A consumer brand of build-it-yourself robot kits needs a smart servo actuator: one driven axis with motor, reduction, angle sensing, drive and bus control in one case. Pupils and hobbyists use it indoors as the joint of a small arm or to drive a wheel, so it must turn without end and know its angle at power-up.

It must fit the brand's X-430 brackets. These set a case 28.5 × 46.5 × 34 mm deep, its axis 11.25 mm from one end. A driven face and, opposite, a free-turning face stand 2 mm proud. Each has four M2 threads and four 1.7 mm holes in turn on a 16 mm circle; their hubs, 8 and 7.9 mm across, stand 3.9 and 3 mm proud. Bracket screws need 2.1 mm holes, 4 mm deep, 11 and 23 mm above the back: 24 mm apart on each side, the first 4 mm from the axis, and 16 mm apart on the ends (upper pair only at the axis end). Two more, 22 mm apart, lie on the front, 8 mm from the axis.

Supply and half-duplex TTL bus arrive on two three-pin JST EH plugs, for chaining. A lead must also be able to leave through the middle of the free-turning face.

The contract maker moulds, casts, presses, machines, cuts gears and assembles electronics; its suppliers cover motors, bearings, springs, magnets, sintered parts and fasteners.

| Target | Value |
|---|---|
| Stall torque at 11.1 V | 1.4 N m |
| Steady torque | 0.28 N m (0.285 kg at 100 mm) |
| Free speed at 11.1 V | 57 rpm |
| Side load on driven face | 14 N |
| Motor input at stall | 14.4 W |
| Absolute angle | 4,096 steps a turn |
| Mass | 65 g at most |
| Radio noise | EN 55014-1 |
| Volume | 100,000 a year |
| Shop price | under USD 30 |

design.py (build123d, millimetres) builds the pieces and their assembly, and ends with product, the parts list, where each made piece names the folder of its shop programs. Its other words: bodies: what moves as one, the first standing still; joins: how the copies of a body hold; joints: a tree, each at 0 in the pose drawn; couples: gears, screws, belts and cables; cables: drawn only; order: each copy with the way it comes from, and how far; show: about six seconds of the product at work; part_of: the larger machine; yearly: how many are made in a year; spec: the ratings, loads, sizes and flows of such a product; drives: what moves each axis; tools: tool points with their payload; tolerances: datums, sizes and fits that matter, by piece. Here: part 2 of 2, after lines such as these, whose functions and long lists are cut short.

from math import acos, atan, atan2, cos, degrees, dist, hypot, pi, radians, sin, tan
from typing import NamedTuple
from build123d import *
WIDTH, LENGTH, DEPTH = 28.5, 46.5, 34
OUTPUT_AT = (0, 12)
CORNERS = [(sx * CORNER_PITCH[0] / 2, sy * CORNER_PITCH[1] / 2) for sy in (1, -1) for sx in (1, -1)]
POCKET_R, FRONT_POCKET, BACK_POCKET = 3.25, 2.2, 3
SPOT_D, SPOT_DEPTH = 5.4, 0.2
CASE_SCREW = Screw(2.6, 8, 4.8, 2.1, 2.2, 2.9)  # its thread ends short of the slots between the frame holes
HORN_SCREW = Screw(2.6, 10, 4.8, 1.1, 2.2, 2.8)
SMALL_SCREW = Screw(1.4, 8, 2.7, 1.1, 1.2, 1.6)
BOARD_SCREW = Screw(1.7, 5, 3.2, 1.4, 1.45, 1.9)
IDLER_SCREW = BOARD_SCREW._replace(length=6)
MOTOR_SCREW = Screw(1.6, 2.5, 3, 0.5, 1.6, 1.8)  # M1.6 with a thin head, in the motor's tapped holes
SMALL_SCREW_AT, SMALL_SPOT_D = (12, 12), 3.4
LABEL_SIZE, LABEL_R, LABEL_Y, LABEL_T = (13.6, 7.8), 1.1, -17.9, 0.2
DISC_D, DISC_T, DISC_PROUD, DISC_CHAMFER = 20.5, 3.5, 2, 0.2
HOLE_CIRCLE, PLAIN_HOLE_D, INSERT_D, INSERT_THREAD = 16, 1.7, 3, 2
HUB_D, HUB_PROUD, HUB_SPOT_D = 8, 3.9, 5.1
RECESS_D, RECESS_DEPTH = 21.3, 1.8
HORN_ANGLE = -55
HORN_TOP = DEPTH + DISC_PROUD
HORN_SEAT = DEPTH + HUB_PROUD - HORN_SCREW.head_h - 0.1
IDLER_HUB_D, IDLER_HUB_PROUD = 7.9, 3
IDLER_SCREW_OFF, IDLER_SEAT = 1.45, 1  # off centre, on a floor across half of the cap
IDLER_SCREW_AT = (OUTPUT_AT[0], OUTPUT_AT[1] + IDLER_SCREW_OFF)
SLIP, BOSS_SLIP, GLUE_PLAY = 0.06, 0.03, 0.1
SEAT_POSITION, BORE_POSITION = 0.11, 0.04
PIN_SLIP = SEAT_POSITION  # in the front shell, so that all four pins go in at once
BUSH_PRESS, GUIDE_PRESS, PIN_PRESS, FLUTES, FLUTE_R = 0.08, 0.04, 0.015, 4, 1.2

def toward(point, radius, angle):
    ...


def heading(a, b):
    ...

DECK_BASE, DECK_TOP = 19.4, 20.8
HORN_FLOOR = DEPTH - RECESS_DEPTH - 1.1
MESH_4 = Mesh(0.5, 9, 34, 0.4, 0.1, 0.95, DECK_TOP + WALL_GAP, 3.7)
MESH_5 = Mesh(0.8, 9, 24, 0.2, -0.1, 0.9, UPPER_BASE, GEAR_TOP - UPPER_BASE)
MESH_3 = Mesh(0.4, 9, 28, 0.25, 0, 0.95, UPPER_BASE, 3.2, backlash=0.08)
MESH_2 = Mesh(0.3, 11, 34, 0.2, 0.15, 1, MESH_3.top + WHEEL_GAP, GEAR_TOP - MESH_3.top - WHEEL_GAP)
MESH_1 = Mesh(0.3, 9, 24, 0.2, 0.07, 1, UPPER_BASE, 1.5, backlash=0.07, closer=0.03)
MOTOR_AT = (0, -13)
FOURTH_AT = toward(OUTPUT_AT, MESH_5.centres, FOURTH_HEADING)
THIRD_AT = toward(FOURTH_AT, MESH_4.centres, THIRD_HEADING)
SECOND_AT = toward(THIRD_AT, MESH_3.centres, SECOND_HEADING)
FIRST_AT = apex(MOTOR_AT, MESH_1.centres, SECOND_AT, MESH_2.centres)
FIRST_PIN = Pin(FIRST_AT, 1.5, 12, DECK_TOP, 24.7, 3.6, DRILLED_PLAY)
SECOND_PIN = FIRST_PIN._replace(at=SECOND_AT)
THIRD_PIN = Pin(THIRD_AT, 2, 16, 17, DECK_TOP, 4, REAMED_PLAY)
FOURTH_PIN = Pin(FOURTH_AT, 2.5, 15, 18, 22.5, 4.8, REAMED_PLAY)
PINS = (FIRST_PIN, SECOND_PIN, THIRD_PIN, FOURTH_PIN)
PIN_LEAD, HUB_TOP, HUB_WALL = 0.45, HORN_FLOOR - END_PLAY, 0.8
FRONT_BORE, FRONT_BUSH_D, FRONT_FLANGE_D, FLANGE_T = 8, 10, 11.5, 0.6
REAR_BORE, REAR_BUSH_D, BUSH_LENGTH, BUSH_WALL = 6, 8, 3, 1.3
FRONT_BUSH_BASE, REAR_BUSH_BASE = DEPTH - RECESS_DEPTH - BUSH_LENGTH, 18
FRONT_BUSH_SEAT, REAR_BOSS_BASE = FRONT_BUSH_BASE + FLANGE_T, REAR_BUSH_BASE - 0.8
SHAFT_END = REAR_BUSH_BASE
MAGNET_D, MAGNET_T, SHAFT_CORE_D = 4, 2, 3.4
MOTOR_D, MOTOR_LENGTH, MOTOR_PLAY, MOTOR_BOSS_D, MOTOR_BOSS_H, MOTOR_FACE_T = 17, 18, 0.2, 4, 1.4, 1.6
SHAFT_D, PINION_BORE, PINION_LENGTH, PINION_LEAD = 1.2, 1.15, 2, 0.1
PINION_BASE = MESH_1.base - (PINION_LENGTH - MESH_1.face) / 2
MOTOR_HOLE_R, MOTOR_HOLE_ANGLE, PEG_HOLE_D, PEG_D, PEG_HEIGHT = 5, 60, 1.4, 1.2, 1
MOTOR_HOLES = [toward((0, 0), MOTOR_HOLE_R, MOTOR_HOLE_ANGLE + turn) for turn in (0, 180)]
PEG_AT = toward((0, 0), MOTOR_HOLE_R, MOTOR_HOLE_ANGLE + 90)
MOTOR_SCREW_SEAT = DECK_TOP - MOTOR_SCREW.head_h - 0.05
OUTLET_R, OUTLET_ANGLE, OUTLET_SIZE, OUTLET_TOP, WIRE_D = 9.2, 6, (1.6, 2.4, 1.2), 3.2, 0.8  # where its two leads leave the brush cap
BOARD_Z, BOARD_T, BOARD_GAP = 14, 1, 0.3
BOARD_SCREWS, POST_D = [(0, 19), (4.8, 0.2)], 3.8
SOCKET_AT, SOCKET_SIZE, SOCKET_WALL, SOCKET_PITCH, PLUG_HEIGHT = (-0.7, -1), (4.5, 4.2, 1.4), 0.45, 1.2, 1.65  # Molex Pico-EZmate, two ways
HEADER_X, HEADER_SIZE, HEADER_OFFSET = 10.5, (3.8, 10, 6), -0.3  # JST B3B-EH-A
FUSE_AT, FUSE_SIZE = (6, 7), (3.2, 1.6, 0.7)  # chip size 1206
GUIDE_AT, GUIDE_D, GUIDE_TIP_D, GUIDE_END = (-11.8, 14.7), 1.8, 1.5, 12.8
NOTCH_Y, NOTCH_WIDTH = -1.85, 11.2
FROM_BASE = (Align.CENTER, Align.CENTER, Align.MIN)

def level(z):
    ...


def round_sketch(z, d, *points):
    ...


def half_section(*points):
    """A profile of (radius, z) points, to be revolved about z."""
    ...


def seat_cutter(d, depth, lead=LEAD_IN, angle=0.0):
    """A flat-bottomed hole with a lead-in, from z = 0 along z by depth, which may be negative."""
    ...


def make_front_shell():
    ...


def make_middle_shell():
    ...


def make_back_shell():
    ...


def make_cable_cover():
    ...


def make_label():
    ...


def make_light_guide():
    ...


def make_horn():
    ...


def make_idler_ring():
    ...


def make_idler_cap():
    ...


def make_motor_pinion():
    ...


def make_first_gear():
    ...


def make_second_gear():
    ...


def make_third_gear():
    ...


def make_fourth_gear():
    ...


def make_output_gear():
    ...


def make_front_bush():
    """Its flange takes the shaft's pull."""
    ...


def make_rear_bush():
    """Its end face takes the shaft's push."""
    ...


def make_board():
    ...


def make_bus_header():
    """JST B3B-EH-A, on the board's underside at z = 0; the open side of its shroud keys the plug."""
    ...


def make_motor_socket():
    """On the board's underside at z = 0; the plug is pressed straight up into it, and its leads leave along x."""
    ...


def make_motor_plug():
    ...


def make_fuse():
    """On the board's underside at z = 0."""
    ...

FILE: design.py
def make_motor():
    """Can, magnets and brush cap; the mounting face is z = 0."""
    r, boss, bore, back = MOTOR_D / 2, MOTOR_BOSS_D / 2, SHAFT_D / 2 + 0.02, -MOTOR_LENGTH
    with BuildPart() as motor:
        revolve(half_section((bore, MOTOR_BOSS_H), (boss - 0.1, MOTOR_BOSS_H), (boss, MOTOR_BOSS_H - 0.1), (boss, 0), (r - 0.5, 0), (r, -0.5), (r, back),
                             (2.5, back), (2.3, back - 0.2), (0, back - 0.2), (0, back + 0.6), (bore, back + 0.6), (bore, back + 2), (r - 2.3, back + 2),
                             (r - 2.3, -MOTOR_FACE_T), (bore, -MOTOR_FACE_T)), Axis.Z)
        with Locations(*MOTOR_HOLES):
            Hole(MOTOR_SCREW.d / 2, MOTOR_FACE_T)
        with Locations(PEG_AT):
            Hole(PEG_HOLE_D / 2, PEG_HEIGHT + 0.2)
        with Locations((0, 0, OUTLET_TOP - DECK_BASE)):
            with PolarLocations(OUTLET_R - 0.2, 1, OUTLET_ANGLE):
                Box(*OUTLET_SIZE, align=(Align.CENTER, Align.CENTER, Align.MAX))
    return motor.part


def make_motor_rotor():
    """Shaft, three-pole armature and commutator."""
    foot = 0.7 - MOTOR_LENGTH
    with BuildPart() as rotor:
        extrude(round_sketch(foot, SHAFT_D), PINION_BASE + PINION_LENGTH - DECK_BASE - foot)
        extrude(round_sketch(foot + 1.4, 3), MOTOR_LENGTH - 3.8)
        with BuildSketch(level(foot + 5)):
            Circle(MOTOR_D / 2 - 2.6)
            with PolarLocations(5, 3):
                Rectangle(5, 1.4, mode=Mode.SUBTRACT)
        extrude(amount=9.5)
    return rotor.part


# ---------------------------------------------------------------- standard parts
def make_screw(screw, crown=0.55, point=1.0):
    """Cross-recessed screw; crown is the share of the head's height that is domed, and point the length of the tip in radii."""
    r, head, high = screw.d / 2, screw.head_d / 2, screw.head_h
    with BuildPart() as part:
        revolve(half_section((0, -screw.length), (0.6 * r, -screw.length), (r, point * r - screw.length), (r, 0), (head, 0), (head, high), (0, high)), Axis.Z)
        fillet(part.edges().sort_by(Axis.Z)[-1], crown * high)
        for turn in (0, 90):
            with BuildSketch(Plane.XZ.rotated((0, 0, turn))):
                Polygon((-0.58 * head, high), (-0.2 * r, high - 0.6 * screw.d), (0.2 * r, high - 0.6 * screw.d), (0.58 * head, high), align=None)
            extrude(amount=0.16 * screw.d, both=True, mode=Mode.SUBTRACT)
        with Locations((0, 0, high - 0.45 * screw.d)):
            Cone(0.05, 0.34 * screw.d, 0.45 * screw.d, align=FROM_BASE, mode=Mode.SUBTRACT)
    return part.part


def make_insert():
    with BuildPart() as insert:
        extrude(round_sketch(0, INSERT_D), -DISC_T)
        add(seat_cutter(INSERT_THREAD, -DISC_T, 0.15), mode=Mode.SUBTRACT)
    return insert.part


def make_chamfered_round(d, length, edge):
    """Gear pin or disc magnet."""
    with BuildPart() as part:
        extrude(round_sketch(0, d), length)
        chamfer(part.edges().filter_by(GeomType.CIRCLE), edge)
    return part.part


# ---------------------------------------------------------------- places
CASE = Location((0, DEPTH / 2, LENGTH / 2), (90, 0, 0))
FRONT, BACK = [0, -1, 0], [0, 1, 0]


def place(point=(0, 0), z=0.0, turn=0.0, flip=False):
    return CASE * Location((*point, z), (0, 0, turn)) * Location((0, 0, 0), (180 * flip, 0, 0))


def spot(point, z):
    return list(place(point, z).position)


def meshed(mesh, wheel_at, wheel_angle, pinion_at):
    """The angle at which a pinion's teeth stand in the gaps of its wheel."""
    line = heading(wheel_at, pinion_at)
    return (line + 180 - 180 / mesh.pinion - (wheel_angle - line) * mesh.wheel / mesh.pinion) % 360


FOURTH_ANGLE = meshed(MESH_5, OUTPUT_AT, HORN_ANGLE, FOURTH_AT)
THIRD_ANGLE = meshed(MESH_4, FOURTH_AT, FOURTH_ANGLE, THIRD_AT)
SECOND_ANGLE = meshed(MESH_3, THIRD_AT, THIRD_ANGLE, SECOND_AT)
FIRST_ANGLE = meshed(MESH_2, SECOND_AT, SECOND_ANGLE, FIRST_AT)
MOTOR_ANGLE = meshed(MESH_1, FIRST_AT, FIRST_ANGLE, MOTOR_AT)
INSERTS_AT = [toward(OUTPUT_AT, HOLE_CIRCLE / 2, HORN_ANGLE + 90 * k) for k in range(4)]

if __name__ == "__main__":
    case_screw, board_screw, insert, header = make_screw(CASE_SCREW), make_screw(BOARD_SCREW), make_insert(), make_bus_header()
    small_pin = make_chamfered_round(FIRST_PIN.d, FIRST_PIN.length, 0.15)
    motor_screw = make_screw(MOTOR_SCREW, 0.3, 0.3)
    assembly = Compound(children=[
        place() * make_middle_shell(),  # Middle shell-1
        place() * make_front_shell(),  # Front shell-1
        place() * make_back_shell(),  # Back shell-1
        place() * make_cable_cover(),  # Cable cover-1
        place((0, LABEL_Y), DEPTH - LABEL_T) * make_label(),  # Label-1
        place(GUIDE_AT) * make_light_guide(),  # Light guide-1
        *[place(at, DEPTH - FRONT_POCKET - SPOT_DEPTH) * case_screw for at in CORNERS],  # Case screw
        *[place(at, BACK_POCKET + SPOT_DEPTH, flip=True) * case_screw for at in CORNERS],  # Case screw
        place(SMALL_SCREW_AT, DEPTH - RECESS_DEPTH) * make_screw(SMALL_SCREW),  # Small screw-1
        place(OUTPUT_AT, 0, HORN_ANGLE) * make_horn(),  # Horn-1
        *[place(at, HORN_TOP) * insert for at in INSERTS_AT],  # Insert
        place(OUTPUT_AT, HORN_SEAT) * make_screw(HORN_SCREW, 0.15),  # Horn screw-1
        place(OUTPUT_AT, 0, HORN_ANGLE) * make_idler_ring(),  # Idler ring-1
        *[place(at, -DISC_PROUD, flip=True) * insert for at in INSERTS_AT],  # Insert
        place(OUTPUT_AT) * make_idler_cap(),  # Idler cap-1
        place(IDLER_SCREW_AT, IDLER_SEAT, flip=True) * make_screw(IDLER_SCREW),  # Idler screw-1
        place(OUTPUT_AT, 0, HORN_ANGLE) * make_output_gear(),  # Output gear-1
        place(OUTPUT_AT, SHAFT_END) * make_chamfered_round(MAGNET_D, MAGNET_T, 0.15),  # Encoder magnet-1
        place(OUTPUT_AT, FRONT_BUSH_BASE) * make_front_bush(),  # Front bush-1
        place(OUTPUT_AT, REAR_BUSH_BASE) * make_rear_bush(),  # Rear bush-1
        place(FOURTH_AT, 0, FOURTH_ANGLE) * make_fourth_gear(),  # Fourth gear-1
        place(THIRD_AT, 0, THIRD_ANGLE) * make_third_gear(),  # Third gear-1
        place(SECOND_AT, 0, SECOND_ANGLE) * make_second_gear(),  # Second gear-1
        place(FIRST_AT, 0, FIRST_ANGLE) * make_first_gear(),  # First gear-1
        *[place(pin.at, pin.foot) * small_pin for pin in (FIRST_PIN, SECOND_PIN)],  # Small gear pin
        place(THIRD_AT, THIRD_PIN.foot) * make_chamfered_round(THIRD_PIN.d, THIRD_PIN.length, 0.2),  # Middle gear pin-1
        place(FOURTH_AT, FOURTH_PIN.foot) * make_chamfered_round(FOURTH_PIN.d, FOURTH_PIN.length, 0.2),  # Large gear pin-1
        place(MOTOR_AT, PINION_BASE, MOTOR_ANGLE) * make_motor_pinion(),  # Motor pinion-1
        place(MOTOR_AT, DECK_BASE) * make_motor(),  # Motor-1
        place(MOTOR_AT, DECK_BASE) * make_motor_rotor(),  # Motor rotor-1
        *[place(MOTOR_AT, MOTOR_SCREW_SEAT) * Pos(*hole) * motor_screw for hole in MOTOR_HOLES],  # Motor screw
        place(SOCKET_AT, BOARD_Z) * make_motor_socket(),  # Motor socket-1
        place(SOCKET_AT, BOARD_Z) * make_motor_plug(),  # Motor plug-1
        place(FUSE_AT, BOARD_Z) * make_fuse(),  # Fuse-1
        place(z=BOARD_Z) * make_board(),  # Board-1
        *[place((side * HEADER_X, NOTCH_Y), BOARD_Z, 90 - 90 * side) * header for side in (1, -1)],  # Bus header
        *[place(at, BOARD_Z, flip=True) * board_screw for at in BOARD_SCREWS],  # Board screw
    ])


def made(folder, material, finish):
    return {"folder": folder, "material": material, "finish": finish}


def tapping(screw, finish):
    return {"bought": f"TAPPING {screw.d:g}x{screw.length:g}", "finish": finish}


def gear_pin(pin, grams):
    """The knurl stands 0.12 over the pin and cuts into its seat; drawn plain"""
    return {"bought": f"gear pin {pin.d} h6 x {pin.length}, hardened and ground, one end knurled for 3", "material": "bearing steel 100Cr6", "finish": "steel", "grams": grams}


def bronze_bush(size, grams):
    return {"bought": f"oil-filled sintered bronze bush {size}, bore H7", "material": "sintered bronze", "finish": "bronze", "grams": grams}


def located(point, z, d, zone):
    return {"at": [*point, z], "d": d, "position": zone}


def copies(name, first, last):
    return [f"{name}-{k}" for k in range(first, last + 1)]


def hinge(name, body, point, z):
    return {"name": name, "type": "hinge", "on": "case", "moves": body, "at": spot(point, z), "axis": FRONT}


def geared(follows, drive, mesh, pinion, wheel):
    return {"follows": follows, "drive": drive, "ratio": -mesh.wheel / mesh.pinion, "between": [pinion, wheel]}


def put(names, way, travel=40):
    return {"put": names if isinstance(names, list) else [names], "from": way, "travel": travel}


def motor_lead(side, colour):
    """From the motor's brush cap along the can, inside the header and over the cover's hook, to the plug; side is 1 or -1."""
    def along_can(angle, z, rise):
        heading_x, heading_y = toward((0, 0), cos(radians(rise)), angle + 90)
        return ["case", spot(toward(MOTOR_AT, OUTLET_R, angle), z), [heading_x, -sin(radians(rise)), heading_y]]

    mouth = (SOCKET_AT[0] + SOCKET_SIZE[0] / 2 - SOCKET_WALL, SOCKET_AT[1] + side * SOCKET_PITCH / 2)
    start, stack = OUTLET_ANGLE + 3 * side, -side * WIRE_D * 0.8
    way = [along_can(start, OUTLET_TOP, 90), along_can(start, 5, 90), along_can(30, 10.4 + stack, 20),
           ["case", spot(mouth, BOARD_Z - (SOCKET_WALL + PLUG_HEIGHT) / 2), [-1, 0, 0]]]
    return {"d": WIRE_D, "finish": colour, "through": way}


LEVER = 100
PIN_COPIES = ["Small gear pin-1", "Small gear pin-2", "Middle gear pin-1", "Large gear pin-1"]
BLACK, MOTOR = "#1d2022 plastic", "cored DC motor 17 x 18, 12 V 1.4 A, 15800 rpm, stall 8 mNm, knurled shaft, with leads"
product = {
    "name": "Smart servo actuator XL430-W250-T",
    "yearly": 100000,
    "part_of": "robot arm",
    "pieces": {
        "Middle shell": made("middle_shell", "PA6-GF30", BLACK),
        "Front shell": made("front_shell", "PA6-GF30", BLACK),
        "Back shell": made("back_shell", "PA6-GF30", BLACK),
        "Cable cover": made("cable_cover", "PA6", BLACK),
        "Label": made("label", "PET", "#2a2a2a plastic"),
        "Light guide": made("light_guide", "PC", "clear"),
        "Horn": made("horn", "PA6-GF30", BLACK),
        "Idler ring": made("idler_ring", "PA6-GF30", BLACK),
        "Idler cap": made("idler_cap", "acetal (POM)", BLACK),
        "Output gear": made("output_gear", "PBT-GF30", "dark grey plastic"),
        "Fourth gear": made("fourth_gear", "PPS-GF40", "#b8a27c plastic"),
        "Third gear": made("third_gear", "PBT-GF30", "#d8d4c4 plastic"),
        "Second gear": made("second_gear", "PPS-GF40", "#b8a27c plastic"),
        "First gear": made("first_gear", "acetal (POM)", "white plastic"),
        "Motor pinion": made("motor_pinion", "brass C360", "brass"),
        "Board": made("board", "FR4", "green plastic"),
        "Motor": {"bought": MOTOR, "material": "steel", "finish": "zinc steel", "grams": 13.5,
                  "threads": [{"male": False, "d": MOTOR_SCREW.d, "pitch": 0.35, "from": [*hole, 0], "to": [*hole, -MOTOR_FACE_T]} for hole in MOTOR_HOLES]},
        "Motor rotor": {"bought": MOTOR, "material": "steel", "finish": "copper", "grams": 5.5},
        "Bus header": {"bought": "JST B3B-EH-A supply and bus socket, 3 pins, 2.5 pitch, 3 A", "material": "PA6", "finish": "white plastic", "grams": 0.25},
        "Motor socket": {"bought": "Molex Pico-EZmate 78171-0002 keyed socket, 2 pins, 2.5 A", "material": "PA6", "finish": "black plastic", "grams": 0.03},
        "Motor plug": {"bought": "Molex Pico-EZmate 78172-0002 keyed plug on the motor's leads, 2 pins, 2.5 A", "material": "PA6", "finish": "white plastic", "grams": 0.03},
        "Fuse": {"bought": "slow-blow chip fuse 1206, 2.5 A, 32 V", "material": "FR4", "finish": "white plastic", "grams": 0.01},
        "Encoder magnet": {"bought": f"diametrically magnetised NdFeB disc magnet {MAGNET_D} x {MAGNET_T}, N35H", "material": "steel", "finish": "nickel", "grams": 0.19},
        "Front bush": bronze_bush(f"{FRONT_BORE} x {FRONT_BUSH_D} x {BUSH_LENGTH} with flange {FRONT_FLANGE_D}", 0.66),
        "Rear bush": bronze_bush(f"{REAR_BORE} x {REAR_BUSH_D} x {BUSH_LENGTH}", 0.43),
        "Small gear pin": gear_pin(FIRST_PIN, 0.17),
        "Middle gear pin": gear_pin(THIRD_PIN, 0.39),
        "Large gear pin": gear_pin(FOURTH_PIN, 0.58),
        "Insert": {"bought": f"INSERT M{INSERT_THREAD}x{DISC_T}", "finish": "brass"},
        "Case screw": tapping(CASE_SCREW, "blackened steel"),
        "Small screw": tapping(SMALL_SCREW, "nickel"),
        "Board screw": tapping(BOARD_SCREW, "nickel"),
        "Idler screw": tapping(IDLER_SCREW, "blackened steel"),
        "Motor screw": {"bought": "thin-head cross screw M1.6 x 2.5, with locking patch", "material": "steel", "finish": "nickel", "grams": 0.06,
                        "threads": [{"male": True, "d": MOTOR_SCREW.d, "pitch": 0.35, "from": [0, 0, 0], "to": [0, 0, -MOTOR_SCREW.length]}]},
        "Horn screw": {"bought": "thread-forming screw 2.6 x 10, flat cross head", "material": "steel", "finish": "nickel", "grams": 0.5,
                       "threads": [{"male": True, "d": HORN_SCREW.d, "pitch": -0.9, "from": [0, 0, 0], "to": [0, 0, -HORN_SCREW.length]}]},
    },
    "tolerances": {
        "Middle shell": {"features": [*[located(pin.at, (pin.foot + pin.seat) / 2, pin.d - PIN_PRESS, SEAT_POSITION) for pin in PINS],
                                      located(MOTOR_AT, (DECK_BASE + DECK_TOP) / 2, MOTOR_BOSS_D + BOSS_SLIP, SEAT_POSITION)]},
        "Front shell": {"features": [located(pin.at, HORN_FLOOR + 2 * PIN_LEAD, pin.d + PIN_SLIP, SEAT_POSITION) for pin in PINS]},
        "First gear": {"features": [located((0, 0), MESH_1.top, FIRST_PIN.bore, BORE_POSITION)]},
    },
    "bodies": {
        "case": ["Middle shell-1"],
        "horn": ["Output gear-1", "Horn-1", "Horn screw-1", "Encoder magnet-1", *copies("Insert", 1, 4)],
        "fourth gear": ["Fourth gear-1"],
        "third gear": ["Third gear-1"],
        "second gear": ["Second gear-1"],
        "first gear": ["First gear-1"],
        "rotor": ["Motor rotor-1", "Motor pinion-1"],
        "idler": ["Idler ring-1", *copies("Insert", 5, 8)],
    },
    "joins": [
        ["Front bush-1", "Front shell-1", "press"],
        ["Rear bush-1", "Middle shell-1", "press"],
        *[[pin, "Middle shell-1", "press"] for pin in PIN_COPIES],
        ["Motor pinion-1", "Motor rotor-1", "press"],
        ["Light guide-1", "Back shell-1", "press"],
        # The knurled inserts are pressed in hot, and the plastic flows round them; drawn at the size of their holes
        *[[name, "Horn-1", "press"] for name in copies("Insert", 1, 4)],
        *[[name, "Idler ring-1", "press"] for name in copies("Insert", 5, 8)],
        ["Encoder magnet-1", "Output gear-1", "glue"],
        ["Label-1", "Front shell-1", "glue"],  # self-adhesive
        ["Cable cover-1", "Back shell-1", "snap"],
        *[[name, "Board-1", "solder"] for name in (*copies("Bus header", 1, 2), "Motor socket-1", "Fuse-1")],
        ["Motor plug-1", "Motor socket-1", "press"],
    ],
    "joints": [
        hinge("output", "horn", OUTPUT_AT, FRONT_BUSH_SEAT),
        hinge("fourth gear", "fourth gear", FOURTH_AT, MESH_4.top),
        hinge("third gear", "third gear", THIRD_AT, MESH_3.base),
        hinge("second gear", "second gear", SECOND_AT, MESH_2.base),
        hinge("first gear", "first gear", FIRST_AT, MESH_2.base),
        hinge("motor", "rotor", MOTOR_AT, DECK_BASE),
        hinge("idler", "idler", OUTPUT_AT, 0),
    ],
    "couples": [
        geared("fourth gear", "output", MESH_5, "Fourth gear-1", "Output gear-1"),
        geared("third gear", "fourth gear", MESH_4, "Third gear-1", "Fourth gear-1"),
        geared("second gear", "third gear", MESH_3, "Second gear-1", "Third gear-1"),
        geared("first gear", "second gear", MESH_2, "First gear-1", "Second gear-1"),
        geared("motor", "first gear", MESH_1, "Motor pinion-1", "First gear-1"),
    ],
    "drives": [{"joint": "output", "by": ["Motor-1", "Motor rotor-1"], "rated": 0.28, "peak": 1.4, "speed": 342, "brake": False}],
    "tools": [{"on": "Horn-1", "at": spot(toward(OUTPUT_AT, LEVER, 90 + HORN_ANGLE), HORN_TOP), "payload_kg": 0.285}],
    # Rails: VIN, 6.5 to 12 V and 1.4 A at stall, from either bus header (3 A), the other passing it on; fuse F1 (2.5 A, slow) feeds this board alone; 3.3 V and 50 mA from regulator U4.
    # Motor: bridge U3 (0.2 ohm, 6 A peak), through socket J3 (2.5 A), the keyed plug and the red and the black lead (AWG 28); C15 and C16 take its brush noise to ground.
    # R11 sets the bridge's limit at 3.3 V / (0.45 mA/A x 5.1 kohm) = 1.4 A, so that a reversal at speed gives no more than the stall torque.
    # Encoder: angle chip U2 under the magnet, on I2C to controller U1, which stores the zero once the horn is on.
    # Thermistor beside the motor's can, and supply divider: on its analogue inputs. It takes the torque off at 72 C, and when drive and speed show a lasting overload.
    # Whenever the torque is taken off, the bridge shorts the motor's winding, so that a raised arm sinks.
    # Bus: half-duplex TTL through buffer U5. There is no brake, fan or stop button: a stop cuts the bus supply.
    "cables": [motor_lead(1, "red rubber"), motor_lead(-1, "black rubber")],
    "order": [
        {"put": ["Middle shell-1"]},
        put("Rear bush-1", FRONT, 15),
        {"group": "controller", "steps": [{"put": ["Board-1"]}, put([*copies("Bus header", 1, 2), "Motor socket-1", "Fuse-1"], BACK, 10)]},
        put("@controller", BACK, 20),
        put(copies("Board screw", 1, 2), BACK, 20),
        {"group": "motor", "steps": [{"put": ["Motor-1", "Motor rotor-1"]}, put("Motor pinion-1", FRONT, 6)]},
        put("@motor", BACK, 30),
        put(copies("Motor screw", 1, 2), FRONT, 15),
        put("Motor plug-1", BACK, 15),
        {"group": "back", "steps": [{"put": ["Back shell-1"]}, put("Light guide-1", FRONT, 20)]},
        put("@back", BACK, 20),
        put(copies("Case screw", 5, 8), BACK, 20),
        put(PIN_COPIES, FRONT, 15),
        put("Fourth gear-1", FRONT, 15),
        put("Third gear-1", FRONT, 15),
        put("First gear-1", FRONT, 15),
        put("Second gear-1", FRONT, 15),
        {"group": "output", "steps": [{"put": ["Output gear-1"]}, put("Encoder magnet-1", BACK, 6)]},
        put("@output", FRONT, 20),
        {"group": "front", "steps": [{"put": ["Front shell-1"]}, put("Front bush-1", BACK, 8)]},
        put("@front", FRONT, 15),
        put(["Small screw-1", *copies("Case screw", 1, 4)], FRONT, 20),
        {"group": "horn", "steps": [{"put": ["Horn-1"]}, put(copies("Insert", 1, 4), FRONT, 8)]},
        put("@horn", FRONT, 10),
        put("Horn screw-1", FRONT, 15),
        put("Cable cover-1", BACK, 12),
        {"group": "idler", "steps": [{"put": ["Idler ring-1"]}, put(copies("Insert", 5, 8), BACK, 8)]},
        put("@idler", BACK, 10),
        put("Idler cap-1", BACK, 10),
        put("Idler screw-1", BACK, 15),
        put("Label-1", FRONT, 8),
    ],
    "show": [
        {"light": True, "seconds": 0.4},
        *[{"move": {"output": angle - HORN_ANGLE}, "seconds": seconds} for angle, seconds in ((0, 0.6), (90, 0.8), (-90, 1.2))],
        {"move": {"output": 360}, "seconds": 1.8, "steady": True},
        {"move": {"output": 0}, "seconds": 1.6},
    ],
    "spec": {
        "size": [WIDTH, DEPTH + HUB_PROUD + IDLER_HUB_PROUD, LENGTH],
        "grams": 57.2,
        "volts": 11.1,
        "watts": 14.4,
        "mates": [["Horn-1", f"PCD {HOLE_CIRCLE}"], ["Idler ring-1", f"PCD {HOLE_CIRCLE}"]],
        "loads": [{"joint": "output", "newton_metres": 1.4}, {"on": "Horn-1", "newtons": 14, "way": [0, 0, -1], "at": spot(OUTPUT_AT, HORN_TOP)}],
    },
}
